**Kick-off: three-wire micro steering servo**

A radio-control brand needs a steering servo for its 1/16 trucks, fitted at the factory and sold as a spare. It will be made under contract, 200,000 a year. The controller is inside.

**Fit**
- No mounting tabs. The servo lies on its side in a chassis pocket 29.5 mm long. A screwed plate sets the body width at 13.5 mm and may press across it with 40 N.
- The output axis is mid-width, 7.4 mm from the nearer end of the body. The pocket has a slot for the lead at that end, close to the base.
- The truck's servo saver sweeps from 31 mm above the base upward. Only the output may reach into that space.
- The saver fits a 6 mm spline with 44 straight teeth, 4.5 mm long, its tip 35.1 mm above the base. A 2.5 mm thread-forming screw holds it.

**Performance**
- 2.2 kgf·cm (0.22 N·m), short-time, from 4.8 to 6 V.
- 60° in 0.10 s at 6 V, unloaded.
- About 6 W from the receiver at most.
- A 1 to 2 ms pulse steers 45° each way.
- Free play at the output: 2.5° at most.
- Side load from the steering rod: 17 N at mid-spline.
- A jammed wheel must not burn the servo out. The saver takes crash loads.

**Other needs**
- Dusty running and humid climates; no wet running.
- 17 g class: 19 g at most with the lead.
- Lead at least 170 mm long, with the usual three-way receiver plug at 2.54 mm pitch.
- A flat place for a 6.5 × 10 mm label.
- Ex-works cost: US$3.20.

The contract maker has die casting, stamping, turning, gear hobbing, injection moulding, circuit assembly and plating. Its regular suppliers cover sintered and metal-injection parts, springs, bearings, small motors, sensors, cables and fasteners.

The designer's answer:

Heights are from the base. x runs from mid-length toward the output.

**What the truck asks of the output**

1. **Load cases.** The rating is 0.22 N·m, so I aim for a stall a tenth higher, about 0.245 N·m. The steering rod adds 17 N at mid-spline, 32.85 mm up. The clamp plate adds 40 N across the body.

**Getting the torque from a 13.5 mm body**

2. **Motor: brushed N20 can, 12 × 10 × 15 mm, upright at the far end.** Its 15 mm length cannot lie across a 13.5 mm body. Lying lengthwise, it would need a crown or bevel gear. Upright, every stage is a spur gear. A coreless or brushless motor would cost more, and the price aim rules it out.
   - The motor gives about 2 mN·m at 1 A. Winding, bridge and lead total 4.65 Ω, so 4.8 V already drives 1 A. The bridge limits the current there, so with a cold winding torque is the same from 4.8 to 6 V.

3. **Ratio 203 : 1 in four stages** (9:52, 11:41, 8:34, 9:20).
   - Torque: 2 mN·m × 203 × 0.88⁴ = 0.244 N·m.
   - Speed: 25,000 rpm / 203 = 123 rpm, or 740°/s, before drag. I expect about 600°/s.
   - Three stages would need 5.9 : 1 each. With 9-tooth pinions and wheels of 10.9 mm, that means module 0.2 at the output instead of 0.5, and about 2.5 times the root stress at the same face width.

4. **Gears folded onto two pins.** In a row, the four centre distances add up to 26.4 mm, but only 21.8 mm lies between the output axis and the far end. So the first and third gears share a centre pin at x = −0.2, and the second gear runs on its own pin at x = −6.6.
   - That second pin falls 0.2 mm from the motor's axis. It stands on a hood over the motor pinion, and the second gear's hollow underside hangs round the hood.

5. **Height.** Floor 1.0, solder gap 0.4, board 0.8, motor 15, deck 1.0, gear space 10.8 and roof 1.0 make 30 mm. The cap over the centre pin reaches 30.7 mm, below the saver. The roof drops to 27 mm toward the motor's end, where the train is lower.

**Teeth that survive a stall**

6. **Gear materials.** At stall the last mesh carries 0.245 N·m / 4.70 mm = 52 N, and the one before it 26 N. The second, third and output gears are PA6-GF30. I estimate 60 to 70 MPa at the roots, against about 110 MPa for the moist material; this needs an endurance test. Metal gears would tolerate more stalls but work against the price aim.
   - The first gear has module 0.2 teeth, which an unfilled plastic fills better. It is acetal, which swells about 0.2% in damp air, so its wheel is moulded 0.2% under size. Unfilled PA6 swells about 0.7% in room air alone; after weeks at 80% humidity, perhaps 2 trains in 100 would run tight, or 4,000 servos a year.
   - The motor pinion is stainless steel, because only 0.23 mm remains between bore and tooth roots.

7. **Pins.** Both are hardened steel. The second is 0.8 mm in diameter; a 1.5 mm pin would leave its 8-tooth pinion under 0.2 mm of wall. With 5.0 mm between the middles of its seats, it bends at up to 26 N × 5.0 mm / 4 / 0.050 mm³ = 650 MPa, against a yield near 2,000 MPa at 60 HRC.

**Keeping steering loads off the position sensor**

8. **Output bearings.** The simple layout would hang the output on the potentiometer's shaft, which would then take the tooth load. Instead, the gear's lower bore runs on a 3.5 mm hollow tower and its 6 mm journal runs in the cover. The sensor shaft passes up the tower without touching.
   - With tooth and rod loads in their worst directions, the tower sees about 55 N and the cover's collar 40 N. The collar bears 40 / (6 × 1.0) = 7 MPa, the tower 55 / (3.5 × 1.3) = 12 MPa. The tower bends at 55 N × 1.05 mm / 4.0 mm³ = 14 MPa.
   - All this lies far below PC-ABS's yield, about 55 MPa, and ball bearings would cost more.

9. **Play.** Play on the diameter is 0.03 mm in the two loaded compound gears, 0.04 mm on the tower and 0.09 mm in the collar. Two crush ribs press the flat of the sensor's shaft against the gear's, so the reading has no play of its own.
   - The tower and the bores of the output, third and second gears are held within 0.03 mm, at the cost of tool corrections and gauging. Within 0.06 to 0.075 mm, the tower's fit alone would add 0.035 mm / 4.70 mm = 0.4° at mid-tolerance and the pin fits would add to it, so many servos would exceed 2.5°.

10. **End stops at ±90°.** A lug on the output wheel meets two blocks in the cover. At stall they bear 57 N / (2.2 × 0.75 mm) = 35 MPa. Commands use half this travel, and the 220° potentiometer covers it all.

**A thin case that is clamped by its sides**

11. **Three PC-ABS pieces.** The middle case opens downward for motor and sensor and upward for gears; a cover closes each end. PC-ABS changes size little in humid air, which keeps the gear centres.
    - Gear-side walls are 1.05 mm thick and leave 0.18 mm beside the output wheel. A lip inside the upper seam and four ribs stiffen them against the clamp plate.
    - Stepped lips at both seams slow the dust.

**Electronics and lead**

12. **No loose wires inside.** The motor's tags and the potentiometer's stiff leads are soldered straight into the board. The controller cuts the drive to a third after 2 s of stall, when the winding is taking 1² × 4 = 4 W.
    - The 190 mm ribbon lead leaves at the output end, 2.2 mm above the base. The notch leaves 0.95 mm for its 1.2 mm cores, so it is gripped.

**Making**
- Case pieces: injection moulded with 0.5° general draft. The middle case is cored from both ends.
- Plastic gears: injection moulded, with gates in recesses off the running faces. Gear centres in the tool are held to 0.02 mm.
- Motor pinion: metal injection moulded, then reamed and tumbled.
- Board: two-layer FR4, with parts on top.
- Bought: motor, potentiometer, pins, screws, and lead with plug.

**Assembly**
1. Press both pins into the middle case.
2. Fit the potentiometer from below with two screws.
3. Press the pinion on the motor, then glue the motor in from below.
4. Drop on the first, second and third gears, and grease them.
5. Back the potentiometer with an anvil and press on the output gear.
6. Fit the gear cover.
7. Fit the board with its lead, and solder it from below.
8. Lay the lead in its notch, fit the bottom cover and drive four 1.4 × 23 screws.
9. Test travel and idle current.

For service, the four screws release both covers. The output gear must be pulled off the sensor's shaft before the compound gears lift off. Replacing the motor or sensor means unsoldering the board, and the motor is also glued.

**Check against the brief**
- Pocket and width: met, 29.2 mm in 29.5 mm, and 13.5 mm wide.
- Output position, spline and saver screw: met; 7.4 mm from the end, 6 mm with 44 teeth over 4.5 mm, tip at 35.1 mm, 2.0 mm pilot hole.
- Saver space: met, 30.7 mm against 31.
- Clamp, 40 N: to be tested. I estimate 0.12 mm of bending against 0.18 mm of room. Creep has to be added; if it uses up the room, the ribs must grow.
- Torque: to be tested; 0.244 N·m by sum. At 4.8 V a winding 44 K warmer gets only the 0.9 A that 0.22 N·m needs, so its rise must be calculated.
- Speed: to be tested; about 0.10 s.
- Power: to be tested; 1 A × 6 V = 6 W by sum, and the electronics' 5 mA add 0.03 W. That leaves no margin for scatter in the current limit, so its resistor must keep it between 0.9 and 1 A.
- Steering angle: to be tested with the controller's program; the stops and the sensor leave room for 45° each way.
- Free play: to be tested, and missed at the loose limits. I estimate 2° at nominal sizes. With the tower, the collar and the three bores all at their loose limits, the tower's fit, the third gear and the second add (0.016 + 0.014 + 0.005) mm / 4.70 mm = 0.4° at the output's teeth, and the collar 0.12 mm × 0.2 / 4.70 mm = 0.3°, which makes 2.7°. Scatter in the gear centres comes on top, so a few servos may still exceed 2.5°. The collar's 0.08 mm bands must shrink to 0.03 mm, as on the tower, which makes 2.5° before that scatter; the backlash can shrink only as far as the gears' swelling allows.
- Side load: borne at rest, by decision 8. Wear and fatigue are to be tested; the tower may need a steel sleeve.
- Jammed wheel: to be tested. There is no thermal switch, only the timed cut, so the winding's heat needs a sum first.
- Dust: to be tested; there are lips but no seals.
- Humidity: to be tested. After weeks at 80% humidity the acetal first gear grows by about 0.002 × 5.4 mm = 0.01 mm at its tips. It is moulded that much under size, so its mesh with the motor pinion keeps the full 0.04 mm of backlash. The PA6-GF30 gears are not; what their swelling leaves of 0.03 mm has to be worked out.
- Mass: to be weighed; 16.5 g estimated.
- Lead and plug: met, 190 mm less 3 mm inside, against 170 mm; pitch 2.54 mm.
- Label: met, in a 7.4 × 11.6 mm recess; the label bridges a shallow dimple 1.9 mm across.
- Cost: not costed. The brushed motor, plastic gears and plain bearings serve it. A costing at 200,000 a year is due before release.

Open weak spots: the teeth will not bear endless stalls, there is no clutch, and the rigid stops must not be hit at speed. The endurance test must count the stalls, and the controller must brake before the stops.

design.py (build123d, millimetres) builds the pieces and their assembly, and ends with product, the parts list, where each made piece names the folder of its shop programs. Its other words: bodies: what moves as one, the first standing still; joins: how the copies of a body hold; joints: a tree, each at 0 in the pose drawn; stops: copies that meet at the end of a range; couples: gears, screws, belts and cables; cables: drawn only; order: each copy with the way it comes from, and how far; show: about six seconds of the product at work; yearly: how many are made in a year; spec: the ratings, loads, sizes and flows of such a product; drives: what moves each axis; tools: tool points with their payload; tolerances: datums, sizes and fits that matter, by piece. Part 1 of 2:

FILE: design.py
"""Three-wire micro steering servo of the 17 g class, without mounting tabs."""
from collections import namedtuple
from functools import cache
from math import acos, cos, degrees, pi, radians, sin, sqrt, tan

from build123d import *


# Case. Its three pieces share one origin, the middle of the underside.
LENGTH, WIDTH, CORNER = 29.2, 13.5, 0.5  # at the upper seam, where the case is widest
WALL, GEAR_WALL, ROOF, FLOOR, DRAFT = 1.1, 1.05, 1.0, 1.0, 0.5
LOWER_SEAM = 3.4
UPPER_SEAM, LOW_DECK, HIGH_DECK = 20.0, 27.0, 30.0
LIP_HEIGHT, REBATE_INSET, LIP_PLAY = 0.5, 0.55, 0.03
SCREW_X, SCREW_Y = 12.7, 4.8
COLUMN_R, WELL_COLUMN_R, COVER_COLUMN_R = 1.7, 1.8, 1.6  # round the screws in motor bay, gear well and gear cover
SCREW_D, SCREW_LENGTH, SCREW_HEAD_D, SCREW_HEAD_H = 1.4, 23.0, 2.8, 0.9
SCREW_CLEAR_D, SCREW_PILOT_D = 1.55, 1.15
INSIDE_R = 0.3  # in the corners of the rooms
LEAD_IN = 0.15  # at the mouths of small holes

# Gear train from the motor to the output, 203 : 1. Shifts and addenda are the pinion's, then the wheel's, in modules.
# The contact ratios are 1.36, 1.41, 1.26 and 1.23, and stay over 1.1 when all play opens the centres.
# The first wheel is acetal: it is moulded under size by its swell in damp air.
Stage = namedtuple("Stage", "module pinion wheel centres shifts addenda backlash swell", defaults=[0])
STAGES = [
    Stage(0.2, 9, 52, 6.2, (0.45, 0.08), (0.9, 1.05), 0.04, swell=0.002),
    Stage(0.25, 11, 41, 6.4, (0.1, -0.48), (1.05, 0.7), 0.05),
    Stage(0.3, 8, 34, 6.4, (0.35, 0.0), (0.95, 0.9), 0.03),
    Stage(0.5, 9, 20, 7.4, (0.2, 0.12), (1.05, 0.78), 0.03),
]
PRESSURE_ANGLE, TIP_CLEARANCE, ROOT_ROUND = 20, 0.25, 0.45  # clearance and height of the round root in modules
CENTRES = [stage.centres for stage in STAGES]
RATIOS = [stage.wheel / stage.pinion for stage in STAGES]
OUTPUT_X = 7.2
CENTRE_X = OUTPUT_X - CENTRES[3]
SECOND_X = CENTRE_X - CENTRES[2]
MOTOR_X = CENTRE_X - CENTRES[0]
TRAVEL = 90  # each way, to the stops; pulses of 1 to 2 ms command half of it

# Gear cover
SHOULDER_X, SHOULDER_END = -4.9, 24.4  # where the shoulder begins to fall, and its height at the motor end
PANEL_WIDTH, NOSE_FOOT_X, NOSE_TOP_X = 12.5, -13.7, -12.7
LABEL_X, LABEL_LENGTH, LABEL_WIDTH, LABEL_DEPTH = -8.5, 7.4, 11.6, 0.2
DIMPLE_X, DIMPLE_D, DIMPLE_DEPTH, DIMPLE_PIP_D = -7.3, 1.9, 0.2, 0.9
BEVEL_WIDTH, BEVEL_HEIGHT, DECK_EDGE, SOFT_EDGE = 0.9, 0.6, 0.8, 0.15
BOSS_D, CAP_D, CAP_HEIGHT, COLLAR_D, COLLAR_HEIGHT, COLLAR_BEVEL = 8.6, 3.0, 0.7, 8.8, 0.3, 0.15
LOW_CEILING, HIGH_CEILING = LOW_DECK - LABEL_DEPTH - ROOF, HIGH_DECK - ROOF
STOP_THICKNESS, STOP_FROM = 2.4, 3.2
STIFFENER, STIFFENER_CLEAR = 0.9, 0.4  # ribs on the side walls, and their distance from the third wheel's tips

# Middle case
DECK_UNDER, DECK_TOP = 17.2, 18.2
HOOD_D, HOOD_ROOM_D, HOOD_LEAN, HOOD_CEILING, HOOD_TOP, HOOD_CLEAR_R = 6.0, 3.2, 10, 19.4, 20.35, 5.6
SEAT_D, SEAT_TOP, HOOD_BOSS_D, HOOD_SEAT = 3.3, 19.0, 1.8, 20.75  # the bosses in which the two pins stand
TOWER_D, TOWER_BORE, TOWER_JOURNAL, GUSSET_REACH = 3.5, 1.6, 1.6, 7.4
RIB, RIB_PITCH, MOTOR_RIB_HEIGHT, POCKET_PLAY, FUNNEL = 1.1, 4.0, 7.0, 0.05, 0.3
POT_SCREW_PITCH, POT_SCREW_LENGTH, POT_SCREW_HEAD_D, POT_BOSS = 9.2, 3.5, 2.5, 3.2
PEG_X, PEG_Y, PEG_D, PEG_RIB = OUTPUT_X + RIB_PITCH / 2, 4.1, 0.8, 1.4  # it clocks the board about the motor's boss

# Bottom cover
NOTCH_R, BOTTOM_EDGE = 1.55, 0.3
LEDGE_R, LEDGE_GAP = 2.45, 0.15  # the gap takes up the scatter of motor, board and case

# Pins and compound gears. Seats, bores and journals are moulded on ground pins and bushes, with their centres held to 0.02.
PIN_BAND, MOTOR_BAND, COLLAR_BAND, BAND_TIGHT = 0.062, 0.075, 0.08, 0.02  # tolerances of their diameters, and the part of each that closes the fit
PLAY_BAND = 0.03  # closer, for the tower and the bores of the output, third and second gears, which set the output's play
CENTRE_PIN_D, CENTRE_PIN_LENGTH, CENTRE_PIN_Z = 1.5, 12.5, 17.5
SECOND_PIN_D, SECOND_PIN_LENGTH, SECOND_PIN_Z = 0.8, 6.2, 19.85
PIN_PRESS, PIN_CHAMFER, PIN_LEAD_IN = 0.01, 0.1, 0.2  # the middle case grips each pin by a hundredth of its diameter
PIN_SLIP, FIRST_PLAY, JOURNAL_PLAY = 0.01, 0.05, 0.09  # on the diameter: in the cover's seats, the fast first gear and the collar
RUNNING_PLAY, TOWER_PLAY = 0.03, 0.04  # the loaded bearings run closer, which keeps the output's dead play near 2 degrees
END_FLOAT, WHEEL_GAP, GATE_RECESS = 0.15, 0.25, 0.35  # a gate's stub stays inside its recess
FIRST_FACE, SECOND_FACE, THIRD_FACE, OUTPUT_FACE = 0.8, 1.5, 2.7, 3.3
FIRST_Z, SECOND_Z = 18.4, 19.85  # undersides of the wheels
THIRD_Z = SECOND_Z + SECOND_FACE + WHEEL_GAP
OUTPUT_Z = THIRD_Z + THIRD_FACE + WHEEL_GAP
SECOND_TOP, THIRD_TOP = THIRD_Z + THIRD_FACE + END_FLOAT, OUTPUT_Z + OUTPUT_FACE + 0.1
TOWER_TOP = OUTPUT_Z + TOWER_JOURNAL
FIRST_HUB_R = 3.6
FIRST_CUP = [(2.9, GATE_RECESS), (1.9, SEAT_TOP - FIRST_Z)]  # radius and depth of each step
SECOND_CUP = [(4.1, GATE_RECESS), (3.2, 0.7), (1.15, HOOD_SEAT - SECOND_Z)]  # its rim hangs down round the hood
THIRD_GROOVES, OUTPUT_GROOVE = [(1.7, 3.3, GATE_RECESS), (2.8, 3.9, 1.2)], (2.5, 3.7, GATE_RECESS)  # radii and depth
PINION_Z, PINION_LENGTH, PINION_BORE, PINION_CHAMFER = 18.0, 1.2, 0.985, 0.1

# Output gear. Its origin is the middle of its wheel's underside.
THRUST_D, LUG_WIDTH, LUG_REACH = 6.5, 2.0, 5.4
KEY_RELIEF, CRUSH_RIB_R, CRUSH = 0.05, 0.25, 0.04
SPLINE_D, SPLINE_ROOT_D, SPLINE_TEETH, SPLINE_LENGTH, SPLINE_TOP = 6.0, 5.5, 44, 4.5, 35.1
RECESS_D, RECESS_DEPTH, MOUTH_D, MOUTH_DEPTH = 4.9, 0.1, 2.4, 0.9
HORN_PILOT_D, HORN_PILOT_DEPTH = 2.0, 5.6  # for a 2.5 mm thread-forming horn screw

# Motor, size N20. Its origin is the middle of its front face.
MOTOR_D, MOTOR_FLATS, MOTOR_LENGTH, MOTOR_SHAFT_D = 12.0, 10.0, 15.0, 1.0
MOTOR_BOSS_D, MOTOR_BOSS_H, TAG_PITCH, TAG_WIDTH, TAG_THICKNESS, TAG_LENGTH = 4.0, 0.6, 8.4, 1.0, 0.3, 1.0
MOTOR_SEAT_D = MOTOR_BOSS_D + 0.04  # the deck's hole for the front boss
ARMATURE_D, ARMATURE_FROM, ARMATURE_TO, AIR_GAP = 7.0, -12.0, -2.0, 0.2

# Potentiometer. Its origin is the middle of its front face.
POT_LENGTH, POT_WIDTH, POT_HEIGHT, POT_CORNER, POT_PILOT_D, POT_PILOT_H = 6.0, 7.0, 3.9, 1.0, 2.2, 0.5
POT_Z, POT_PLATE = DECK_UNDER - 0.1, 0.7  # it seats on the two ears of its back plate
POT_SHAFT_D, POT_FLAT, POT_KEY_LENGTH = 1.5, 1.15, 2.3
POT_LEAD_D, POT_LEAD_Y, POT_LEAD_PITCH, POT_LEAD_LENGTH = 0.5, -4.1, 1.6, 12.0
WIPER_D, WIPER_Z, WIPER_H = 4.8, -2.8, 1.4

# Control board
BOARD_LENGTH, BOARD_WIDTH, BOARD_THICKNESS, BOARD_NOTCH_R, BOARD_CORNER = 26.3, 10.6, 0.8, 1.9, 0.4
BOARD_TOP = DECK_UNDER - MOTOR_LENGTH
BOARD_Z = BOARD_TOP - BOARD_THICKNESS
BOSS_HOLE_D, PEG_HOLE_D, TAG_HOLE_D, WIRE_HOLE_D = 4.1, 0.9, 1.3, 0.7
LEAD_PAD_X, LEAD_PAD_PITCH = 11.2, 1.3
LEAD_PADS = [(LEAD_PAD_X, side * LEAD_PAD_PITCH) for side in (1, 0, -1)]  # ground, supply, signal
POT_PADS = [(OUTPUT_X + side * POT_LEAD_PITCH, POT_LEAD_Y) for side in (-1, 0, 1)]

# Lead and JR-pattern plug: three sockets at 2.54 mm for 0.64 mm square pins. The plug's origin is the middle of its rear face.
CORE_D = 1.2
LEAD_NOTCH, LEAD_PINCH = 3 * CORE_D + 0.2, 0.25
PLUG_PITCH, PLUG_LENGTH, PLUG_WIDTH, PLUG_THICKNESS, PLUG_KEY = 2.54, 14.4, 7.7, 2.8, 0.5
GRIP_LENGTH, GRIP_WIDTH, CAVITY_WIDTH, CAVITY_HEIGHT = 5.2, 8.1, 2.1, 1.9
WINDOW_FROM, LATCH_TIP, WINDOW_TO, LATCH_WIDTH = 5.8, 8.6, 11.0, 1.4
SOCKET_FROM, SOCKET_TO, SOCKET_SIDE, SOCKET_STRIP = 2.0, 13.6, 1.7, 0.2
SOCKET_SEAM, WAIST_FROM, WAIST_WIDTH = 0.1, 9.9, 1.1
PLUG_PLACE = Location((11.5, -11.0, 14.1), (70, 12, 5))

# The lead's way round the case: the middle core's x, y, z, and how far the ribbon leans outward from upright
LEAD_Z = BOARD_TOP + CORE_D / 2
RIBBON = [
    (LEAD_PAD_X, 0, LEAD_Z, 90), (13.0, 0, LEAD_Z, 90), (14.6, 0, LEAD_Z, 90), (16.0, 0.15, LEAD_Z, 85),  # from the board through the notch
    (18.9, 1.9, 3.2, 55), (19.8, 5.4, 3.4, 25), (17.6, 8.7, 3.6, 5), (13.2, 9.4, 3.7, 0), (6.0, 8.2, 4.0, 0), (-4.0, 8.0, 4.4, 0), (-11.2, 8.3, 4.7, 0),
    (-14.8, 6.9, 4.9, 0), (-16.4, 3.9, 5.4, 0), (-17.0, 0.2, 6.3, 0), (-17.1, -3.9, 7.5, 0), (-15.6, -7.1, 8.4, -5), (-12.7, -8.7, 9.1, -10),
    (-8.6, -10.1, 9.8, -20), (-4.4, -11.2, 10.3, -25), (1.3, -11.7, 10.2, -25), (7.1, -10.4, 9.1, -5), (11.8, -8.8, 7.7, 15),
    (15.2, -7.1, 7.1, 10), (16.7, -3.5, 7.0, 0), (16.8, 2.5, 7.3, 0), (15.1, 7.0, 7.6, 0), (10.5, 9.2, 7.8, 0), (3.0, 9.5, 6.9, 0), (-5.0, 9.4, 5.2, 0), (-11.6, 9.5, 4.2, 0),
    (-15.5, 8.0, 3.9, 0), (-17.5, 5.0, 3.8, 0), (-18.9, 1.6, 3.9, 5), (-19.4, -1.8, 4.0, 10), (-18.6, -4.8, 4.3, 5), (-15.6, -7.7, 4.8, 5),
    (-10.4, -8.5, 5.7, 20), (-5.6, -8.5, 7.5, 45),
]
# Each core by its side of the ribbon, with its own way from the split to the plug
CORES = {
    "yellow": (1, [(-1.9, -9.7, 9.8), (1.1, -9.9, 11.1), (3.8, -10.2, 12.1), (6.1, -10.6, 13.7), (8.6, -10.7, 15.9)]),
    "red": (0, [(-1.6, -8.5, 9.8), (1.5, -8.6, 11.6), (4.5, -8.7, 13.0), (7.2, -9.4, 14.0), (9.5, -10.5, 14.3)]),
    "brown": (-1, [(0.0, -7.5, 8.6), (4.7, -8.0, 10.5), (7.5, -9.5, 11.9), (9.7, -11.0, 12.2)]),
}
CORE_FINISH = {"yellow": "#f7c815 plastic", "red": "#e8503c plastic", "brown": "#96604a plastic"}

ON_FLOOR = (Align.CENTER, Align.CENTER, Align.MIN)
HANGING = (Align.CENTER, Align.CENTER, Align.MAX)


def level(z):
    return Plane.XY.offset(z)


def corners(beyond=0.0):
    """The four case screws, or points that lie so much further out."""
    return GridLocations(2 * (SCREW_X + beyond), 2 * (SCREW_Y + beyond), 2, 2)


def case_plan(z, inset=0.0):
    """The outline of the case at height z, less inset all round."""
    less = 2 * (inset + abs(z - UPPER_SEAM) * tan(radians(DRAFT)))
    with BuildSketch(level(z)) as plan:
        RectangleRounded(LENGTH - less, WIDTH - less, max(CORNER - inset, 0.25))
    return plan.sketch


def room(mouth, start, end, wall=WALL, column=COLUMN_R, edge=INSIDE_R):
    """A room between the screw columns, from height start to its floor at end. It narrows by the draft from the height mouth on."""
    with BuildPart() as hollow:
        for z in (start, end):
            lean = abs(z - mouth) * tan(radians(DRAFT))
            less = 2 * (wall + abs(mouth - UPPER_SEAM) * tan(radians(DRAFT)) + lean)
            with BuildSketch(level(z)) as plan:
                Rectangle(LENGTH - less, WIDTH - less)
                with corners(column):
                    RectangleRounded(4 * column + 2 * lean, 4 * column + 2 * lean, column + lean, mode=Mode.SUBTRACT)
                fillet([v for v in plan.vertices() if min(LENGTH - less - 2 * abs(v.X), WIDTH - less - 2 * abs(v.Y)) < 1e-3], INSIDE_R + 0.15 - lean)
        loft()
        if edge:
            fillet(hollow.edges().group_by(Axis.Z)[-1 if end > start else 0], edge)
    return hollow.part


def motor_plan(z, play=0.0, x=0.0):
    with BuildSketch(level(z)) as plan:
        with Locations((x, 0)):
            Circle(MOTOR_D / 2 + play)
            Rectangle(2 * MOTOR_D, MOTOR_FLATS + 2 * play, mode=Mode.INTERSECT)
    return plan.sketch


def pot_plan(z, play=0.0, x=0.0):
    with BuildSketch(level(z)) as plan:
        with Locations((x, 0)):
            RectangleRounded(POT_LENGTH + 2 * play, POT_WIDTH + 2 * play, POT_CORNER + play)
    return plan.sketch


def key_plan(z, relief=0.0):
    """The potentiometer's shaft with its flat."""
    with BuildSketch(level(z)) as plan:
        Circle(POT_SHAFT_D / 2 + relief)
        with Locations((POT_FLAT - POT_SHAFT_D / 2, 0)):
            Rectangle(POT_SHAFT_D, 2 * POT_SHAFT_D, align=(Align.MIN, Align.CENTER), mode=Mode.SUBTRACT)
    return plan.sketch


def polar(radius, angle):
    return radius * cos(angle), radius * sin(angle)


def tip_radius(mesh, member):
    return mesh.module * ((mesh.pinion, mesh.wheel)[member] / 2 + mesh.shifts[member] + mesh.addenda[member])


def tooth_plan(mesh, member, z, phase=0.0):
    """Involute teeth with round roots, of the pinion (0) or the wheel (1); one points along +x, or phase pitches further round."""
    module, teeth, shift = mesh.module, (mesh.pinion, mesh.wheel)[member], mesh.shifts[member]
    pitch_r, alpha, step = module * teeth / 2, radians(PRESSURE_ANGLE), 2 * pi / teeth
    base_r, tip_r, root_r = pitch_r * cos(alpha), tip_radius(mesh, member), mesh.centres - tip_radius(mesh, 1 - member) - TIP_CLEARANCE * module
    foot_r = root_r + ROOT_ROUND * module
    start_r = max(base_r, foot_r)
    thickness = module * (pi / 2 + 2 * shift * tan(alpha)) - mesh.backlash / 2

    def half(r):
        roll = acos(min(base_r / r, 1))
        return thickness / (2 * pitch_r) + tan(alpha) - alpha - tan(roll) + roll

    radii = [start_r + (tip_r - start_r) * (k / 4) ** 1.5 for k in range(5)]
    with BuildLine() as tooth:
        for side in (-1, 1):
            Spline(*(polar(r, side * half(r)) for r in radii))
            if start_r > foot_r:
                Line(polar(foot_r, side * half(foot_r)), polar(start_r, side * half(foot_r)))
        Line(polar(tip_r, -half(tip_r)), polar(tip_r, half(tip_r)))
        ThreePointArc(polar(foot_r, half(foot_r)), polar(root_r, step / 2), polar(foot_r, step - half(foot_r)))
    with BuildSketch(level(z)) as plan:
        make_face([turn * edge for turn in PolarLocations(0, teeth, phase * degrees(step)).local_locations for edge in tooth.edges()])
    return plan.sketch


def pinion_plan(stage, z):
    return tooth_plan(STAGES[stage], 0, z)


def wheel_plan(stage, z, driver_side):
    """A wheel as moulded, turned to mesh with its pinion, which stands on the +x or -x side."""
    mesh = STAGES[stage]
    phase = 0.5 + (mesh.wheel if driver_side < 0 else mesh.pinion) / 2
    moulded = mesh._replace(module=mesh.module / (1 + mesh.swell), centres=mesh.centres / (1 + mesh.swell))
    return tooth_plan(moulded, 1, z, phase)


@cache
def cover_skin():
    """The outer shape of the gear cover, above the seam."""
    bevel_z, lean = HIGH_DECK - BEVEL_HEIGHT, (HIGH_DECK - LOW_DECK) * tan(radians(1))
    with BuildPart() as skin:
        # Drafted block with round upper edges and corners
        with BuildSketch(level(UPPER_SEAM)):
            Rectangle(LENGTH, WIDTH)
        extrude(amount=HIGH_DECK - UPPER_SEAM, taper=DRAFT)
        fillet(skin.edges().group_by(Axis.Z)[-1], DECK_EDGE)
        extrude(case_plan(UPPER_SEAM), amount=HIGH_DECK - UPPER_SEAM + 1, taper=DRAFT, mode=Mode.INTERSECT)
        # Bevelled step, low deck and falling shoulder
        with BuildSketch(Plane.XZ):
            Polygon((-LENGTH / 2, SHOULDER_END), (SHOULDER_X, LOW_DECK), (CENTRE_X, LOW_DECK), (CENTRE_X + lean, bevel_z), (CENTRE_X + BEVEL_WIDTH, HIGH_DECK),
                    (CENTRE_X + BEVEL_WIDTH, HIGH_DECK + 1), (-LENGTH / 2, HIGH_DECK + 1), align=None)
        extrude(amount=WIDTH, both=True, mode=Mode.SUBTRACT)
        fillet([edge for edge in skin.edges() if SHOULDER_END - 0.1 < edge.center().Z < LOW_DECK + 0.01 and edge.center().X < CENTRE_X - 1 and abs(edge.center().X - SHOULDER_X) > 0.1], SOFT_EDGE)
        # Panel with its slanted nose
        with BuildPart() as panel:
            with BuildSketch(level(SHOULDER_END - 0.2)):
                with Locations((NOSE_FOOT_X, 0)):
                    RectangleRounded(-NOSE_FOOT_X - 1, PANEL_WIDTH + 0.3, 0.4, align=(Align.MIN, Align.CENTER))
            with BuildSketch(level(LOW_DECK)):
                with Locations((NOSE_TOP_X, 0)):
                    RectangleRounded(-NOSE_TOP_X - 1, PANEL_WIDTH, 0.4, align=(Align.MIN, Align.CENTER))
            loft()
            fillet(panel.edges().group_by(Axis.Z)[-1], SOFT_EDGE)
        # Round boss over the third gear's pinion
        with BuildSketch(Plane.XZ):
            with Locations((CENTRE_X, 0)):
                Polygon((0, LOW_DECK), (BOSS_D / 2, LOW_DECK), (BOSS_D / 2 - lean, bevel_z), (BOSS_D / 2 - BEVEL_WIDTH, HIGH_DECK), (0, HIGH_DECK), align=None)
        revolve(axis=Axis((CENTRE_X, 0, 0), (0, 0, 1)))
        # Cap over the centre pin, collar round the shaft
        for x, diameter, height, edge in ((CENTRE_X, CAP_D, CAP_HEIGHT, 0.3), (OUTPUT_X, COLLAR_D, COLLAR_HEIGHT, 0.2)):
            with BuildSketch(level(HIGH_DECK)):
                with Locations((x, 0)):
                    Circle(diameter / 2)
            extrude(amount=height, taper=5)
            fillet(skin.edges(Select.LAST).filter_by(GeomType.CIRCLE).sort_by(Axis.Z)[-1], edge)
        with Locations((OUTPUT_X, 0, HIGH_DECK + COLLAR_HEIGHT)):
            Cone((SPLINE_D + JOURNAL_PLAY) / 2, (SPLINE_D + JOURNAL_PLAY) / 2 + COLLAR_BEVEL, COLLAR_BEVEL, align=HANGING, mode=Mode.SUBTRACT)
        # Label recess and dimple
        with BuildSketch(level(LOW_DECK)):
            with Locations((LABEL_X, 0)):
                RectangleRounded(LABEL_LENGTH, LABEL_WIDTH, 0.4)
        extrude(amount=-LABEL_DEPTH, taper=10, mode=Mode.SUBTRACT)
        with Locations((DIMPLE_X, 0, LOW_DECK - LABEL_DEPTH - DIMPLE_DEPTH)):
            Cone(DIMPLE_D / 2 - DIMPLE_DEPTH, DIMPLE_D / 2, DIMPLE_DEPTH, align=ON_FLOOR, mode=Mode.SUBTRACT)
            Cone(DIMPLE_PIP_D / 2, DIMPLE_PIP_D / 4, 0.15, align=ON_FLOOR)
    return skin.part


@cache
def make_gear_cover():
    mouth = UPPER_SEAM + LIP_HEIGHT
    with BuildPart() as cover:
        add(cover_skin())
        # Rebate for the middle case's lip
        extrude(case_plan(UPPER_SEAM, REBATE_INSET), amount=LIP_HEIGHT, taper=3, mode=Mode.SUBTRACT)
        # The room follows the outside one wall in
        with BuildPart(mode=Mode.SUBTRACT):
            with BuildSketch(Plane.XZ):
                Polygon((-LENGTH / 2, mouth), (LENGTH / 2, mouth), (LENGTH / 2, LOW_CEILING), (SHOULDER_X, LOW_CEILING), (-LENGTH / 2, SHOULDER_END - WALL - LABEL_DEPTH), align=None)
            extrude(amount=WIDTH / 2, both=True)
            with BuildSketch(level(SHOULDER_END - 2 * WALL)):
                with Locations((NOSE_FOOT_X + WALL / 2, 0)):
                    Rectangle(-NOSE_FOOT_X, PANEL_WIDTH - 2 * WALL + 0.3, align=(Align.MIN, Align.CENTER))
            with BuildSketch(level(LOW_CEILING)):
                with Locations((NOSE_TOP_X + WALL * 0.7, 0)):
                    Rectangle(-NOSE_TOP_X, PANEL_WIDTH - 2 * WALL, align=(Align.MIN, Align.CENTER))
            loft()
            with BuildSketch(level(LOW_CEILING)):
                with Locations((CENTRE_X + WALL, 0)):
                    Rectangle(LENGTH / 2, WIDTH, align=(Align.MIN, Align.CENTER))
                with Locations((CENTRE_X, 0)):
                    Circle(BOSS_D / 2 - WALL)
            extrude(amount=HIGH_DECK - LOW_CEILING, taper=DRAFT)
            add(room(mouth, mouth, HIGH_CEILING, GEAR_WALL, COVER_COLUMN_R), mode=Mode.INTERSECT)
        # Ribs stiffen the side walls on both sides of the third wheel
        clear_r = tip_radius(STAGES[2], 1) + STIFFENER_CLEAR
        for reach, ceiling in ((-CENTRES[2] / 2, LOW_CEILING), (CENTRES[3] / 2, HIGH_CEILING)):
            inner, outer = sqrt(clear_r ** 2 - (abs(reach) - STIFFENER / 2) ** 2), (WIDTH - GEAR_WALL) / 2
            with BuildSketch(level(ceiling)):
                with Locations((CENTRE_X + reach, 0)), GridLocations(0, inner + outer, 1, 2):
                    Rectangle(STIFFENER, outer - inner)
            extrude(amount=mouth - ceiling, taper=DRAFT)
        # Bosses and seats for the two pins
        for x, ceiling, gear_top, pin_d, pin_top in (
            (CENTRE_X, HIGH_CEILING, THIRD_TOP, CENTRE_PIN_D, CENTRE_PIN_Z + CENTRE_PIN_LENGTH),
            (SECOND_X, LOW_CEILING, SECOND_TOP, SECOND_PIN_D, SECOND_PIN_Z + SECOND_PIN_LENGTH),
        ):
            face, seat_r = gear_top + END_FLOAT, (pin_d + PIN_SLIP) / 2
            with Locations((x, 0, face)):
                Cone(pin_d / 2 + ROOF, pin_d / 2 + ROOF + 0.1, ceiling - face, align=ON_FLOOR)
                Cylinder(seat_r, pin_top + END_FLOAT - face, align=ON_FLOOR, mode=Mode.SUBTRACT)
                Cone(seat_r + PIN_LEAD_IN, seat_r, PIN_LEAD_IN, align=ON_FLOOR, mode=Mode.SUBTRACT)
        # Two blocks stop the output's lug; the teeth pass under them even when the gear is pulled up
        stop_z = OUTPUT_Z + OUTPUT_FACE + WHEEL_GAP
        inner, outer = STOP_FROM, (WIDTH - GEAR_WALL) / 2
        with Locations(*((OUTPUT_X - LUG_WIDTH / 2 - STOP_THICKNESS / 2, side * (inner + outer) / 2, stop_z) for side in (-1, 1))):
            Box(STOP_THICKNESS, outer - inner, HIGH_CEILING - stop_z, align=ON_FLOOR)
        # The collar's bore is the output's upper bearing
        bore_r = (SPLINE_D + JOURNAL_PLAY) / 2
        with Locations((OUTPUT_X, 0, HIGH_CEILING)):
            Cylinder(bore_r, ROOF + COLLAR_HEIGHT, align=ON_FLOOR, mode=Mode.SUBTRACT)
            Cone(bore_r + LEAD_IN / 2, bore_r, LEAD_IN, align=ON_FLOOR, mode=Mode.SUBTRACT)
        # Pilots for the case screws, cored up to the roof against sink
        for side, top in ((-1, SCREW_HEAD_H + SCREW_LENGTH + 0.6), (1, HIGH_CEILING - WALL / 2)):
            with Locations((side * SCREW_X, 0, mouth)), GridLocations(0, 2 * SCREW_Y, 1, 2):
                foot_r = SCREW_PILOT_D / 2 + 0.02
                Cone(foot_r, foot_r - (top - mouth) * tan(radians(DRAFT)), top - mouth, align=ON_FLOOR, mode=Mode.SUBTRACT)
                Cone(SCREW_D / 2, SCREW_PILOT_D / 2, 2 * LEAD_IN, align=ON_FLOOR, mode=Mode.SUBTRACT)
    return cover.part


@cache
def make_middle_case():
    rim, pot_mouth, rib_end = UPPER_SEAM + LIP_HEIGHT, POT_Z - POT_HEIGHT + POT_PLATE, DECK_UNDER - MOTOR_RIB_HEIGHT
    pocket, rib_span, tongue = DECK_UNDER - pot_mouth, WIDTH - 2 * WALL + 0.2, LEAD_NOTCH - 4 * LIP_PLAY
    with BuildPart() as case:
        extrude(case_plan(UPPER_SEAM), amount=LOWER_SEAM - UPPER_SEAM, taper=DRAFT)
        # The upper lip stands inside the gear cover, and backs its walls against a pinch
        extrude(case_plan(UPPER_SEAM, REBATE_INSET + LIP_PLAY), amount=LIP_HEIGHT, taper=3)
        # Motor bay below the deck, gear well above it
        add(room(LOWER_SEAM, LOWER_SEAM, DECK_UNDER), mode=Mode.SUBTRACT)
        add(room(rim, rim, DECK_TOP, GEAR_WALL, WELL_COLUMN_R), mode=Mode.SUBTRACT)
        # Rebate for the bottom cover's lip; a tongue is left over the lead
        with BuildPart(mode=Mode.SUBTRACT):
            extrude(case_plan(LOWER_SEAM, REBATE_INSET), amount=LIP_HEIGHT, taper=3)
            with Locations((LENGTH / 2, 0, LOWER_SEAM)):
                Box(4 * WALL, tongue, LIP_HEIGHT, align=ON_FLOOR, mode=Mode.SUBTRACT)
        # A bead under the tongue pinches the lead
        with BuildSketch(Plane.XZ):
            with Locations((LENGTH / 2 - WALL * 2 / 3, LOWER_SEAM)):
                Trapezoid(0.7, LEAD_PINCH, 60, rotation=180, align=(Align.CENTER, Align.MIN))
        extrude(amount=tongue / 2, both=True)
        # Ribs that hold the motor's flats and the potentiometer, cross wall and screw bosses
        with BuildPart():
            with BuildSketch(level(DECK_UNDER)):
                with Locations((MOTOR_X, 0)), GridLocations(RIB_PITCH, 0, 2, 1):
                    Rectangle(RIB, rib_span)
            extrude(amount=-MOTOR_RIB_HEIGHT, taper=DRAFT)
            with BuildSketch(level(DECK_UNDER)):
                with Locations((OUTPUT_X, 0)), GridLocations(RIB_PITCH, 0, 2, 1):
                    Rectangle(RIB, rib_span)
                with Locations((MOTOR_X + MOTOR_D / 2 + WALL / 2, 0)):
                    Rectangle(WALL + 0.2, rib_span)
                    Rectangle(LENGTH / 2 - WALL - MOTOR_X - MOTOR_D / 2, POT_BOSS, align=(Align.MIN, Align.CENTER))
            extrude(amount=-pocket, taper=DRAFT)
            for plan, x, mouth in ((motor_plan, MOTOR_X, rib_end), (pot_plan, OUTPUT_X, pot_mouth)):
                slack = POCKET_PLAY + (DECK_UNDER - mouth) * tan(radians(DRAFT))
                extrude(plan(mouth, slack, x), amount=DECK_UNDER - mouth, taper=DRAFT, mode=Mode.SUBTRACT)
                loft([plan(mouth, slack + FUNNEL, x), plan(mouth + 2.5 * FUNNEL, 0, x)], mode=Mode.SUBTRACT)
        with Locations((OUTPUT_X, 0, pot_mouth)), GridLocations(POT_SCREW_PITCH, 0, 2, 1):
            Cylinder(SCREW_PILOT_D / 2, pocket, align=ON_FLOOR, mode=Mode.SUBTRACT)
            Cone(SCREW_D / 2, SCREW_PILOT_D / 2, 2 * LEAD_IN, align=ON_FLOOR, mode=Mode.SUBTRACT)
        # One rib runs on down to the board, clear of the bottom cover, and ends in a peg
        inner = POT_WIDTH / 2 + POCKET_PLAY
        for outer, end in ((WIDTH / 2 - WALL / 2, LOWER_SEAM + 2 * LIP_HEIGHT), (BOARD_WIDTH / 2, BOARD_TOP)):
            with BuildSketch(level(DECK_UNDER)):
                with Locations((PEG_X, (inner + outer) / 2)):
                    Rectangle(PEG_RIB, outer - inner)
            extrude(amount=end - DECK_UNDER, taper=DRAFT)
        with Locations((PEG_X, PEG_Y, BOARD_TOP)):
            Cylinder(PEG_D / 2, BOARD_THICKNESS, align=HANGING)
        chamfer(case.edges().sort_by(Axis.Z)[0], PIN_LEAD_IN)
        # Hood over the motor pinion, open toward the first gear; it carries the second pin
        with BuildPart():
            with Locations((MOTOR_X, 0, DECK_TOP)):
                Cone(HOOD_D / 2, HOOD_D / 2 - (HOOD_TOP - DECK_TOP) * tan(radians(HOOD_LEAN)), HOOD_TOP - DECK_TOP, align=ON_FLOOR)
            with Locations((CENTRE_X, 0, DECK_TOP)):
                Cone(HOOD_CLEAR_R, HOOD_CLEAR_R + 0.03, HOOD_TOP - DECK_TOP, align=ON_FLOOR, mode=Mode.SUBTRACT)
        with Locations((MOTOR_X, 0, DECK_UNDER)):
            Cylinder(MOTOR_SEAT_D / 2, DECK_TOP - DECK_UNDER, align=ON_FLOOR, mode=Mode.SUBTRACT)
            Cone(MOTOR_BOSS_D / 2 + LEAD_IN, MOTOR_BOSS_D / 2, LEAD_IN, align=ON_FLOOR, mode=Mode.SUBTRACT)
        add(hood_room(), mode=Mode.SUBTRACT)
        # Bosses on which the first and second gear turn; the pins are pressed down to the floors of their holes
        for x, boss_d, foot, top, pin_d, pin_z in (
            (CENTRE_X, SEAT_D, DECK_TOP, SEAT_TOP, CENTRE_PIN_D, CENTRE_PIN_Z),
            (SECOND_X, HOOD_BOSS_D, HOOD_CEILING, HOOD_SEAT, SECOND_PIN_D, SECOND_PIN_Z),
        ):
            seat_r = pin_d * (1 - PIN_PRESS) / 2
            with Locations((x, 0, top)):
                Cone(boss_d / 2, boss_d / 2 - 0.02, top - foot, align=HANGING)
                Cylinder(seat_r, top - pin_z, align=HANGING, mode=Mode.SUBTRACT)
                Cone(seat_r, seat_r + PIN_CHAMFER, PIN_CHAMFER, align=HANGING, mode=Mode.SUBTRACT)
        # Tower, tied to three walls by gussets; its top is the output's lower journal and thrust face
        height = OUTPUT_Z - WHEEL_GAP - DECK_TOP
        with BuildPart():
            with BuildSketch(level(DECK_TOP)):
                with Locations((OUTPUT_X, 0)):
                    Rectangle(RIB, WIDTH - GEAR_WALL - REBATE_INSET)
                    Rectangle(LENGTH / 2 - (GEAR_WALL + REBATE_INSET) / 2 - OUTPUT_X, RIB, align=(Align.MIN, Align.CENTER))
            extrude(amount=height, taper=DRAFT)
            with Locations((OUTPUT_X, 0, DECK_TOP)):
                Cone(GUSSET_REACH, TOWER_D / 2 + RIB / 2, height, align=ON_FLOOR, mode=Mode.INTERSECT)
                Cone(TOWER_D / 2 + height * tan(radians(DRAFT)), TOWER_D / 2, height, align=ON_FLOOR)
        with Locations((OUTPUT_X, 0, TOWER_TOP)):
            Cylinder(TOWER_D / 2, TOWER_JOURNAL + WHEEL_GAP, align=HANGING)
        chamfer(case.edges().sort_by(Axis.Z)[-1], LEAD_IN)
        # The potentiometer's shaft passes through it without touching
        with Locations((OUTPUT_X, 0, DECK_UNDER)):
            Cone(TOWER_BORE / 2 + (TOWER_TOP - DECK_UNDER) * tan(radians(DRAFT)), TOWER_BORE / 2, TOWER_TOP - DECK_UNDER, align=ON_FLOOR, mode=Mode.SUBTRACT)
            Cylinder(POT_PILOT_D / 2 + 0.02, POT_PILOT_H, align=ON_FLOOR, mode=Mode.SUBTRACT)
            Cone(POT_PILOT_D / 2 + LEAD_IN, POT_PILOT_D / 2, LEAD_IN, align=ON_FLOOR, mode=Mode.SUBTRACT)
        # Screw holes, cored from both ends
        reach = (rim - LOWER_SEAM) / 2
        waist_r = SCREW_CLEAR_D / 2 - 0.03
        end_r = waist_r + reach * tan(radians(DRAFT))
        with Locations(level(LOWER_SEAM + reach)), corners():
            Cone(waist_r, end_r, reach, align=ON_FLOOR, mode=Mode.SUBTRACT)
            Cone(end_r, waist_r, reach, align=HANGING, mode=Mode.SUBTRACT)
    return case.part


def hood_room():
    """The room under the hood, in which the motor pinion turns."""
    radius, height = HOOD_ROOM_D / 2, HOOD_CEILING - DECK_TOP
    with BuildPart() as hollow:
        with Locations((MOTOR_X, 0, DECK_TOP)):
            Cone(radius, radius - height * tan(radians(HOOD_LEAN)), height, align=ON_FLOOR)
    return hollow.part


@cache
def make_bottom_cover():
    rim = LOWER_SEAM + LIP_HEIGHT
    with BuildPart() as cover:
        extrude(case_plan(LOWER_SEAM), amount=-LOWER_SEAM, taper=DRAFT)
        fillet(cover.edges().group_by(Axis.Z)[0], BOTTOM_EDGE)
        extrude(case_plan(LOWER_SEAM, REBATE_INSET + LIP_PLAY), amount=LIP_HEIGHT, taper=3)
        # Room for the board, which lies against the motor and the middle case's rib; a ledge at each corner backs it
        add(room(rim, rim, BOARD_Z - LEDGE_GAP, edge=0), mode=Mode.SUBTRACT)
        add(room(rim, BOARD_Z - LEDGE_GAP, FLOOR, column=LEDGE_R, edge=0.2), mode=Mode.SUBTRACT)
        # Notch for the lead
        with BuildSketch(Plane.YZ.offset(LENGTH / 2)):
            Polygon((-LEAD_NOTCH / 2, BOARD_TOP), (LEAD_NOTCH / 2, BOARD_TOP), (LEAD_NOTCH / 2 + 0.1, rim), (-LEAD_NOTCH / 2 - 0.1, rim), align=None)
        extrude(amount=-2 * WALL, mode=Mode.SUBTRACT)
        # The screw heads lie flush in notches at the corners
        with BuildSketch():
            with corners(NOTCH_R):
                RectangleRounded(4 * NOTCH_R, 4 * NOTCH_R, NOTCH_R)
        extrude(amount=SCREW_HEAD_H, mode=Mode.SUBTRACT)
        with Locations(level(SCREW_HEAD_H)), corners():
            Cone(SCREW_CLEAR_D / 2 - 0.03, SCREW_CLEAR_D / 2 + 0.03, rim - SCREW_HEAD_H, align=ON_FLOOR, mode=Mode.SUBTRACT)
    return cover.part


def compound_gear(stage, driver_side, face, height, bore, cup=(), hub=None, grooves=()):
    """The wheel of one stage under the pinion of the next, running free on a pin. It stands on the floor of its cup."""
    bore_r, foot = bore / 2, cup[-1][1] if cup else 0
    with BuildPart() as gear:
        extrude(wheel_plan(stage, 0, driver_side), amount=face)
        extrude(pinion_plan(stage + 1, face), amount=height - face)
        if hub:
            radius, top = hub
            with Locations((0, 0, face)):
                Cone(radius, radius - 0.2, top - face, align=ON_FLOOR)
        for radius, depth in cup:
            Cone(radius, radius - depth * tan(radians(5)), depth, align=ON_FLOOR, mode=Mode.SUBTRACT)
        with Locations((0, 0, foot)):
            Cylinder(bore_r, height, align=ON_FLOOR, mode=Mode.SUBTRACT)
            Cone(bore_r + LEAD_IN, bore_r, LEAD_IN, align=ON_FLOOR, mode=Mode.SUBTRACT)
        for groove in grooves:
            revolve(groove_section(*groove), Axis.Z, mode=Mode.SUBTRACT)
    return gear.part


def groove_section(inner, outer, depth):
    """A ring in a wheel's underside, which cores it out or hides its gate."""
    lean = depth * tan(radians(5))
    with BuildSketch(Plane.XZ) as section:
        Polygon((inner, 0), (outer, 0), (outer - lean, depth), (inner + lean, depth), align=None)
        fillet(section.vertices().group_by(Axis.Y)[-1], 0.2)
    return section.sketch


@cache
def make_first_gear():
    return compound_gear(0, -1, FIRST_FACE, THIRD_Z - FIRST_Z, CENTRE_PIN_D + FIRST_PLAY, cup=FIRST_CUP, hub=(FIRST_HUB_R, SECOND_Z - WHEEL_GAP - FIRST_Z))


@cache
def make_second_gear():
    return compound_gear(1, 1, SECOND_FACE, SECOND_TOP - SECOND_Z, SECOND_PIN_D + RUNNING_PLAY, cup=SECOND_CUP)


@cache
def make_third_gear():
    return compound_gear(2, -1, THIRD_FACE, THIRD_TOP - THIRD_Z, CENTRE_PIN_D + RUNNING_PLAY, grooves=THIRD_GROOVES)


@cache
def make_output_gear():
    thrust_top, top = HIGH_CEILING - END_FLOAT - OUTPUT_Z, SPLINE_TOP - OUTPUT_Z
    step, bore_r = 2 * pi / SPLINE_TEETH, (TOWER_D + TOWER_PLAY) / 2
    with BuildPart() as gear:
        # Wheel
        extrude(wheel_plan(3, 0, -1), amount=OUTPUT_FACE)
        revolve(groove_section(*OUTPUT_GROOVE), Axis.Z, mode=Mode.SUBTRACT)
        # The lower bearing runs on the tower, and takes the teeth's load past the potentiometer
        Cylinder(bore_r, TOWER_JOURNAL, align=ON_FLOOR, mode=Mode.SUBTRACT)
        Cone(bore_r + LEAD_IN, bore_r, LEAD_IN, align=ON_FLOOR, mode=Mode.SUBTRACT)
        # Thrust shoulder and stop lug
        with BuildSketch(level(OUTPUT_FACE)):
            Circle(THRUST_D / 2)
            Rectangle(LUG_REACH, LUG_WIDTH, align=(Align.MIN, Align.CENTER))
        extrude(amount=thrust_top - OUTPUT_FACE)
        # Journal
        with Locations((0, 0, thrust_top)):
            Cylinder(SPLINE_D / 2, top - SPLINE_LENGTH - thrust_top, align=ON_FLOOR)
        # Spline for the servo saver: 6 mm, 44 teeth, with a chamfered end
        with BuildSketch(level(top - SPLINE_LENGTH)):
            flanks = ((SPLINE_ROOT_D / 2, -0.4), (SPLINE_D / 2 - 0.01, -0.14), (SPLINE_D / 2 - 0.01, 0.14), (SPLINE_ROOT_D / 2, 0.4))
            Polygon(*(polar(r, (k + part) * step) for k in range(SPLINE_TEETH) for r, part in flanks), align=None)
        extrude(amount=SPLINE_LENGTH)
        with BuildSketch(Plane.XZ):
            Polygon((SPLINE_D / 2 - 0.2, top), (SPLINE_D / 2 + 0.1, top - 0.3), (SPLINE_D / 2 + 0.1, top), align=None)
        revolve(axis=Axis.Z, mode=Mode.SUBTRACT)
        # Recess and hole for the horn screw
        with Locations((0, 0, top)):
            Cone(RECESS_D / 2 - RECESS_DEPTH, RECESS_D / 2, RECESS_DEPTH, align=HANGING, mode=Mode.SUBTRACT)
            Cone(MOUTH_D / 2 - 0.02, MOUTH_D / 2, MOUTH_DEPTH, align=HANGING, mode=Mode.SUBTRACT)
            Cone(HORN_PILOT_D / 2 - 0.06, HORN_PILOT_D / 2, HORN_PILOT_DEPTH, align=HANGING, mode=Mode.SUBTRACT)
        # Keyed socket for the potentiometer's shaft; its wall stands clear, and two crush ribs press flat on flat, so that the sensor has no play
        extrude(key_plan(TOWER_JOURNAL, KEY_RELIEF), amount=POT_KEY_LENGTH + WHEEL_GAP, mode=Mode.SUBTRACT)
        with Locations((0, 0, TOWER_JOURNAL)):
            with PolarLocations(POT_SHAFT_D / 2 - CRUSH + CRUSH_RIB_R, 2, start_angle=125, angular_range=110, endpoint=True):
                Cylinder(CRUSH_RIB_R, POT_KEY_LENGTH + WHEEL_GAP, align=ON_FLOOR)
            Cone(POT_SHAFT_D / 2 + LEAD_IN, POT_FLAT - POT_SHAFT_D / 2 - 0.05, 0.55, align=ON_FLOOR, mode=Mode.SUBTRACT)
    return gear.part


@cache
def make_motor_pinion():
    with BuildPart() as pinion:
        extrude(pinion_plan(0, 0), amount=PINION_LENGTH)
        Cylinder(PINION_BORE / 2, PINION_LENGTH, align=ON_FLOOR, mode=Mode.SUBTRACT)
        Cone(PINION_BORE / 2 + PINION_CHAMFER, PINION_BORE / 2, PINION_CHAMFER, align=ON_FLOOR, mode=Mode.SUBTRACT)
    return pinion.part


@cache
def make_control_board():
    with BuildPart() as board:
        with BuildSketch() as outline:
            Rectangle(BOARD_LENGTH, BOARD_WIDTH)
            with corners(BOARD_NOTCH_R):
                RectangleRounded(4 * BOARD_NOTCH_R, 4 * BOARD_NOTCH_R, BOARD_NOTCH_R, mode=Mode.SUBTRACT)
            fillet([v for v in outline.vertices() if min(BOARD_LENGTH - 2 * abs(v.X), BOARD_WIDTH - 2 * abs(v.Y)) < 1e-3], BOARD_CORNER)
            with Locations((MOTOR_X, 0)):
                Circle(BOSS_HOLE_D / 2, mode=Mode.SUBTRACT)
                with GridLocations(TAG_PITCH, 0, 2, 1):
                    Circle(TAG_HOLE_D / 2, mode=Mode.SUBTRACT)
            with Locations((PEG_X, PEG_Y)):
                Circle(PEG_HOLE_D / 2, mode=Mode.SUBTRACT)
            with Locations(*POT_PADS, *LEAD_PADS):
                Circle(WIRE_HOLE_D / 2, mode=Mode.SUBTRACT)
        extrude(amount=BOARD_THICKNESS)
    return board.part


def make_motor():
    with BuildPart() as motor:
        extrude(motor_plan(0), amount=-MOTOR_LENGTH)
        fillet(motor.edges().group_by(Axis.Z)[-1], 0.4)
        Cylinder(MOTOR_BOSS_D / 2, MOTOR_BOSS_H, align=ON_FLOOR)
        with Locations((0, 0, -MOTOR_LENGTH)):
            Cylinder(MOTOR_BOSS_D / 2, MOTOR_BOSS_H, align=HANGING)
            with GridLocations(TAG_PITCH, 0, 2, 1):
                Box(TAG_THICKNESS, TAG_WIDTH, TAG_LENGTH, align=HANGING)
        Cylinder(MOTOR_SHAFT_D / 2 + 0.02, 3 * MOTOR_LENGTH, mode=Mode.SUBTRACT)
        with Locations((0, 0, ARMATURE_FROM - AIR_GAP / 2)):
            Cylinder(ARMATURE_D / 2 + AIR_GAP, ARMATURE_TO - ARMATURE_FROM + AIR_GAP, align=ON_FLOOR, mode=Mode.SUBTRACT)
    return motor.part


def make_motor_rotor():
    tail = -MOTOR_LENGTH - MOTOR_BOSS_H
    with BuildPart() as rotor:
        with Locations((0, 0, tail)):
            Cylinder(MOTOR_SHAFT_D / 2, PINION_Z + PINION_LENGTH - DECK_UNDER - tail, align=ON_FLOOR)
        chamfer(rotor.edges().sort_by(Axis.Z)[-1], 0.1)
        with Locations((0, 0, ARMATURE_FROM)):
            Cylinder(ARMATURE_D / 2, ARMATURE_TO - ARMATURE_FROM, align=ON_FLOOR)
    return rotor.part


def make_potentiometer():
    with BuildPart() as pot:
        extrude(pot_plan(0), amount=-POT_HEIGHT)
        Cylinder(POT_PILOT_D / 2, POT_PILOT_H, align=ON_FLOOR)
        # Back plate with two ears, and a tab from which three stiff leads run straight down
        with BuildSketch(level(-POT_HEIGHT)):
            SlotCenterToCenter(POT_SCREW_PITCH, POT_SCREW_HEAD_D)
            Rectangle(3 * POT_LEAD_PITCH, POT_LEAD_D - POT_LEAD_Y, align=(Align.CENTER, Align.MAX))
            with GridLocations(POT_SCREW_PITCH, 0, 2, 1):
                Circle(SCREW_CLEAR_D / 2, mode=Mode.SUBTRACT)
        extrude(amount=POT_PLATE)
        with Locations((0, POT_LEAD_Y, -POT_HEIGHT)), GridLocations(POT_LEAD_PITCH, 0, 3, 1):
            Cylinder(POT_LEAD_D / 2, POT_LEAD_LENGTH, align=HANGING)
        with Locations((0, 0, WIPER_Z - 0.05)):
            Cylinder(WIPER_D / 2 + 0.1, WIPER_H + 0.1, align=ON_FLOOR, mode=Mode.SUBTRACT)
            Cylinder(POT_SHAFT_D / 2 + 0.02, POT_HEIGHT, align=ON_FLOOR, mode=Mode.SUBTRACT)
    return pot.part


def make_potentiometer_shaft():
    key_z = TOWER_TOP - WHEEL_GAP - POT_Z
    with BuildPart() as shaft:
        with Locations((0, 0, WIPER_Z)):
            Cylinder(WIPER_D / 2, WIPER_H, align=ON_FLOOR)
            Cylinder(POT_SHAFT_D / 2, key_z - WIPER_Z, align=ON_FLOOR)
        extrude(key_plan(key_z), amount=WHEEL_GAP + POT_KEY_LENGTH)
        chamfer(shaft.edges().group_by(Axis.Z)[-1], LEAD_IN)
    return shaft.part


def pin(diameter, length):
    with BuildPart() as dowel:
        Cylinder(diameter / 2, length, align=ON_FLOOR)
        chamfer(dowel.edges().filter_by(GeomType.CIRCLE), PIN_CHAMFER)
    return dowel.part


def make_centre_pin():
    return pin(CENTRE_PIN_D, CENTRE_PIN_LENGTH)


def make_second_pin():
    return pin(SECOND_PIN_D, SECOND_PIN_LENGTH)


def tapping_screw(length, head_d):
    """A 1.4 mm thread-forming screw with a pan head and cross recess."""
    with BuildPart() as screw:
        Cylinder(head_d / 2, SCREW_HEAD_H, align=ON_FLOOR)
        fillet(screw.edges().sort_by(Axis.Z)[-1], 0.2)
        Cylinder(SCREW_D / 2, length, align=HANGING)
        chamfer(screw.edges().sort_by(Axis.Z)[0], 0.25)
        with BuildSketch(level(SCREW_HEAD_H)):
            Rectangle(1.5, 0.35)
            Rectangle(0.35, 1.5)
        extrude(amount=-0.5, mode=Mode.SUBTRACT)
    return screw.part


def make_case_screw():
    return tapping_screw(SCREW_LENGTH, SCREW_HEAD_D)


def make_potentiometer_screw():
    return tapping_screw(POT_SCREW_LENGTH, POT_SCREW_HEAD_D)


def make_plug_housing():
    ahead = (Align.MIN, Align.CENTER, Align.CENTER)
    with BuildPart() as plug:
        Box(PLUG_LENGTH, PLUG_WIDTH, PLUG_THICKNESS, align=ahead)
        chamfer(plug.edges().filter_by(Axis.X).group_by(Axis.Z)[0], PLUG_KEY)
        chamfer(plug.edges().group_by(Axis.X)[-1].filter_by(Axis.Z), 0.3)
        Box(GRIP_LENGTH, GRIP_WIDTH, PLUG_THICKNESS, align=ahead)
        with GridLocations(0, PLUG_PITCH, 1, 3):
            Box(SOCKET_TO, CAVITY_WIDTH, CAVITY_HEIGHT, align=ahead, mode=Mode.SUBTRACT)
            Box(PLUG_LENGTH, 1.0, 1.0, align=ahead, mode=Mode.SUBTRACT)
            # A window over each socket, with a latch finger in it
            with Locations((WINDOW_FROM, 0, 0)):
                Box(WINDOW_TO - WINDOW_FROM, CAVITY_WIDTH, PLUG_THICKNESS, align=(Align.MIN, Align.CENTER, Align.MIN), mode=Mode.SUBTRACT)
        with BuildSketch(*(Plane.XZ.offset(k * PLUG_PITCH) for k in (-1, 0, 1))):
            Polygon((WINDOW_FROM, CAVITY_HEIGHT / 2), (LATCH_TIP, 0.5), (LATCH_TIP, PLUG_THICKNESS / 2), (WINDOW_FROM, PLUG_THICKNESS / 2), align=None)
        extrude(amount=LATCH_WIDTH / 2, both=True)
    return plug.part

def make_plug_socket():
    floor, inside = -CAVITY_HEIGHT / 2, SOCKET_SIDE - 2 * SOCKET_STRIP
    lying = (Align.MIN, Align.CENTER, Align.MIN)
    with BuildPart() as socket:
        # Crimp barrel, open neck and box
        with Locations((SOCKET_FROM, 0, floor)):
            Box(2.0, SOCKET_SIDE, SOCKET_SIDE, align=lying)
            Box(SOCKET_TO - SOCKET_FROM, SOCKET_SIDE, 1.2, align=lying)
        with Locations((LATCH_TIP, 0, floor)):
            Box(SOCKET_TO - LATCH_TIP, SOCKET_SIDE, CAVITY_HEIGHT, align=lying)
        with Locations((SOCKET_FROM, 0, floor + SOCKET_STRIP)):
            Box(SOCKET_TO, inside, inside, align=lying, mode=Mode.SUBTRACT)
        # The box's roof has a seam where the strip meets, and a waist under the window
        with BuildSketch(level(CAVITY_HEIGHT / 2)):
            with Locations((LATCH_TIP, 0)):
                Rectangle(SOCKET_TO - LATCH_TIP, SOCKET_SEAM, align=(Align.MIN, Align.CENTER))
            with Locations((WAIST_FROM, 0)), GridLocations(0, WAIST_WIDTH + SOCKET_SIDE, 1, 2):
                Rectangle(WINDOW_TO - WAIST_FROM, SOCKET_SIDE, align=(Align.MIN, Align.CENTER))
        extrude(amount=-SOCKET_STRIP, mode=Mode.SUBTRACT)
    return socket.part


def headings(points, first, last):
    """The direction, at each point, of a smooth curve through them all."""
    curve = Edge.make_spline([Vector(p) for p in points], [Vector(first).normalized(), Vector(last).normalized()], scale=False)
    return [curve.tangent_at(Vector(p)) for p in points]


def lead_core(colour):
    side, tail = CORES[colour]
    plug, middle, points = Plane(PLUG_PLACE), [station[:3] for station in RIBBON], []
    for (*at, lean), heading in zip(RIBBON, headings(middle, (1, 0, 0), (1, 0, 0.5))):
        outward = heading.cross(Vector(0, 0, 1)).normalized()
        points.append(Vector(at) + (outward.cross(heading) * cos(radians(lean)) + outward * sin(radians(lean))) * side * CORE_D)
    points += [*map(Vector, tail), *(plug.from_local_coords((x, side * PLUG_PITCH, -0.1)) for x in (0.6, SOCKET_FROM + 1.5))]
    through = [["frame", [round(v, 2) for v in at], [round(v, 3) for v in heading]] for at, heading in zip(points, headings(points, (1, 0, 0), plug.x_dir))]
    return {"d": CORE_D, "finish": CORE_FINISH[colour], "through": through}


if __name__ == "__main__":
    case_screw, pot_screw, plug_socket = make_case_screw(), make_potentiometer_screw(), make_plug_socket()
    assembly = Compound(children=[
        Location((0, 0, 0)) * make_middle_case(),  # Middle case-1
        Location((0, 0, 0)) * make_gear_cover(),  # Gear cover-1
        Location((0, 0, 0)) * make_bottom_cover(),  # Bottom cover-1
        *[at * Location((0, 0, SCREW_HEAD_H), (180, 0, 0)) * case_screw for at in corners().locations],  # Case screw
        Location((OUTPUT_X, 0, OUTPUT_Z)) * make_output_gear(),  # Output gear-1
        Location((CENTRE_X, 0, THIRD_Z)) * make_third_gear(),  # Third gear-1
        Location((SECOND_X, 0, SECOND_Z)) * make_second_gear(),  # Second gear-1
        Location((CENTRE_X, 0, FIRST_Z)) * make_first_gear(),  # First gear-1
        Location((CENTRE_X, 0, CENTRE_PIN_Z)) * make_centre_pin(),  # Centre pin-1
        Location((SECOND_X, 0, SECOND_PIN_Z)) * make_second_pin(),  # Second pin-1
        Location((MOTOR_X, 0, PINION_Z)) * make_motor_pinion(),  # Motor pinion-1
        Location((MOTOR_X, 0, DECK_UNDER)) * make_motor(),  # Motor-1
        Location((MOTOR_X, 0, DECK_UNDER)) * make_motor_rotor(),  # Motor rotor-1
        Location((OUTPUT_X, 0, POT_Z)) * make_potentiometer(),  # Potentiometer-1
        Location((OUTPUT_X, 0, POT_Z)) * make_potentiometer_shaft(),  # Potentiometer shaft-1
        *[Location((OUTPUT_X + side * POT_SCREW_PITCH / 2, 0, POT_Z - POT_HEIGHT), (180, 0, 0)) * pot_screw for side in (-1, 1)],  # Potentiometer screw
        Location((0, 0, BOARD_Z)) * make_control_board(),  # Control board-1
        PLUG_PLACE * make_plug_housing(),  # Plug housing-1
        *[PLUG_PLACE * Location((0, side * PLUG_PITCH, 0)) * plug_socket for side in (1, 0, -1)],  # Plug socket
    ])

CASE_FINISH = "#444548 plastic"
MOTOR = "DC motor N20 6 V 4 Ohm 1.5 A stall 25000 rpm"
POTENTIOMETER = "rotary potentiometer 5 kOhm linear 220 degrees 6 x 7, flatted shaft, two ears, 12 mm wire leads"
LEAD = "servo lead 3 x 26 AWG 190 mm with JR plug"
UP, DOWN = [0, 0, 1], [0, 0, -1]
RATED, STALL = 0.22, 0.245  # N m at the output; the stall is at the bridge's current limit
SOCKETS = [f"Plug socket-{k}" for k in (1, 2, 3)]


def forming_thread(length):
    return [{"male": True, "d": SCREW_D, "pitch": -0.45, "from": [0, 0, 0], "to": [0, 0, -length]}]


def spindle(name, x, z):
    return {"name": name, "type": "hinge", "on": "frame", "moves": name, "at": [x, 0, z], "axis": UP}


def bore_fit(x, z, diameter, band):
    return {"at": [x, 0, z], "d": diameter, "size": [-BAND_TIGHT, band - BAND_TIGHT]}


def journal_fit(x, z, diameter, band):
    return {"at": [x, 0, z], "d": diameter, "size": [BAND_TIGHT - band, BAND_TIGHT]}


product = {
    "name": "Three-wire micro steering servo",
    "yearly": 200000,
    "pieces": {
        "Middle case": {"folder": "middle_case", "material": "PC-ABS", "finish": CASE_FINISH},
        "Gear cover": {"folder": "gear_cover", "material": "PC-ABS", "finish": CASE_FINISH},
        "Bottom cover": {"folder": "bottom_cover", "material": "PC-ABS", "finish": CASE_FINISH},
        # At stall the roots of the last two meshes see 60 to 70 MPa, against 110 for moist PA6-GF30. Crash loads are left to the truck's servo saver.
        "Output gear": {"folder": "output_gear", "material": "PA6-GF30", "finish": "#333436 plastic"},
        "Third gear": {"folder": "third_gear", "material": "PA6-GF30", "finish": "black plastic"},
        "Second gear": {"folder": "second_gear", "material": "PA6-GF30", "finish": "white plastic"},
        "First gear": {"folder": "first_gear", "material": "POM", "finish": "white plastic"},
        "Motor pinion": {"folder": "motor_pinion", "material": "stainless steel 304", "finish": "steel"},
        "Control board": {"folder": "control_board", "material": "FR4", "finish": "green plastic"},
        "Centre pin": {"bought": f"hardened ground pin {CENTRE_PIN_D:g} x {CENTRE_PIN_LENGTH:g}, 60 HRC", "material": "bearing steel 100Cr6", "finish": "steel", "grams": 0.17},
        "Second pin": {"bought": f"hardened ground pin {SECOND_PIN_D:g} x {SECOND_PIN_LENGTH:g}, 60 HRC", "material": "bearing steel 100Cr6", "finish": "steel", "grams": 0.03},
        "Case screw": {"bought": "thread-forming pan head screw 1.4 x 23, black zinc", "material": "steel", "finish": "blackened steel", "grams": 0.29, "threads": forming_thread(SCREW_LENGTH)},
        "Potentiometer screw": {"bought": "thread-forming pan head screw 1.4 x 3.5, zinc", "material": "steel", "finish": "zinc steel", "grams": 0.07, "threads": forming_thread(POT_SCREW_LENGTH)},
        "Motor": {"bought": MOTOR, "material": "steel", "finish": "zinc steel", "grams": 4.2},
        "Motor rotor": {"bought": MOTOR, "material": "steel", "finish": "steel", "grams": 1.3},
        "Potentiometer": {"bought": POTENTIOMETER, "material": "PBT-GF30", "finish": "black plastic", "grams": 0.5},
        "Potentiometer shaft": {"bought": POTENTIOMETER, "material": "steel", "finish": "steel", "grams": 0.3},
        "Plug housing": {"bought": LEAD, "material": "PA6", "finish": "#3f4044 plastic", "grams": 0.2},
        "Plug socket": {"bought": LEAD, "material": "phosphor bronze", "finish": "gold", "grams": 0.1},
    },
    "bodies": {
        "frame": ["Middle case-1"],
        "output": ["Output gear-1", "Potentiometer shaft-1"],
        "third gear": ["Third gear-1"],
        "second gear": ["Second gear-1"],
        "first gear": ["First gear-1"],
        "rotor": ["Motor rotor-1", "Motor pinion-1"],
    },
    "joins": [
        ["Motor pinion-1", "Motor rotor-1", "press"],
        ["Centre pin-1", "Middle case-1", "press"],
        ["Second pin-1", "Middle case-1", "press"],
        ["Output gear-1", "Potentiometer shaft-1", "press"],  # 0.04 tight on two crush ribs and the flat, not all round; it carries only the wiper's drag
        ["Motor-1", "Middle case-1", "glue"],
        ["Motor-1", "Control board-1", "solder"],
        ["Potentiometer-1", "Control board-1", "solder"],
    ],
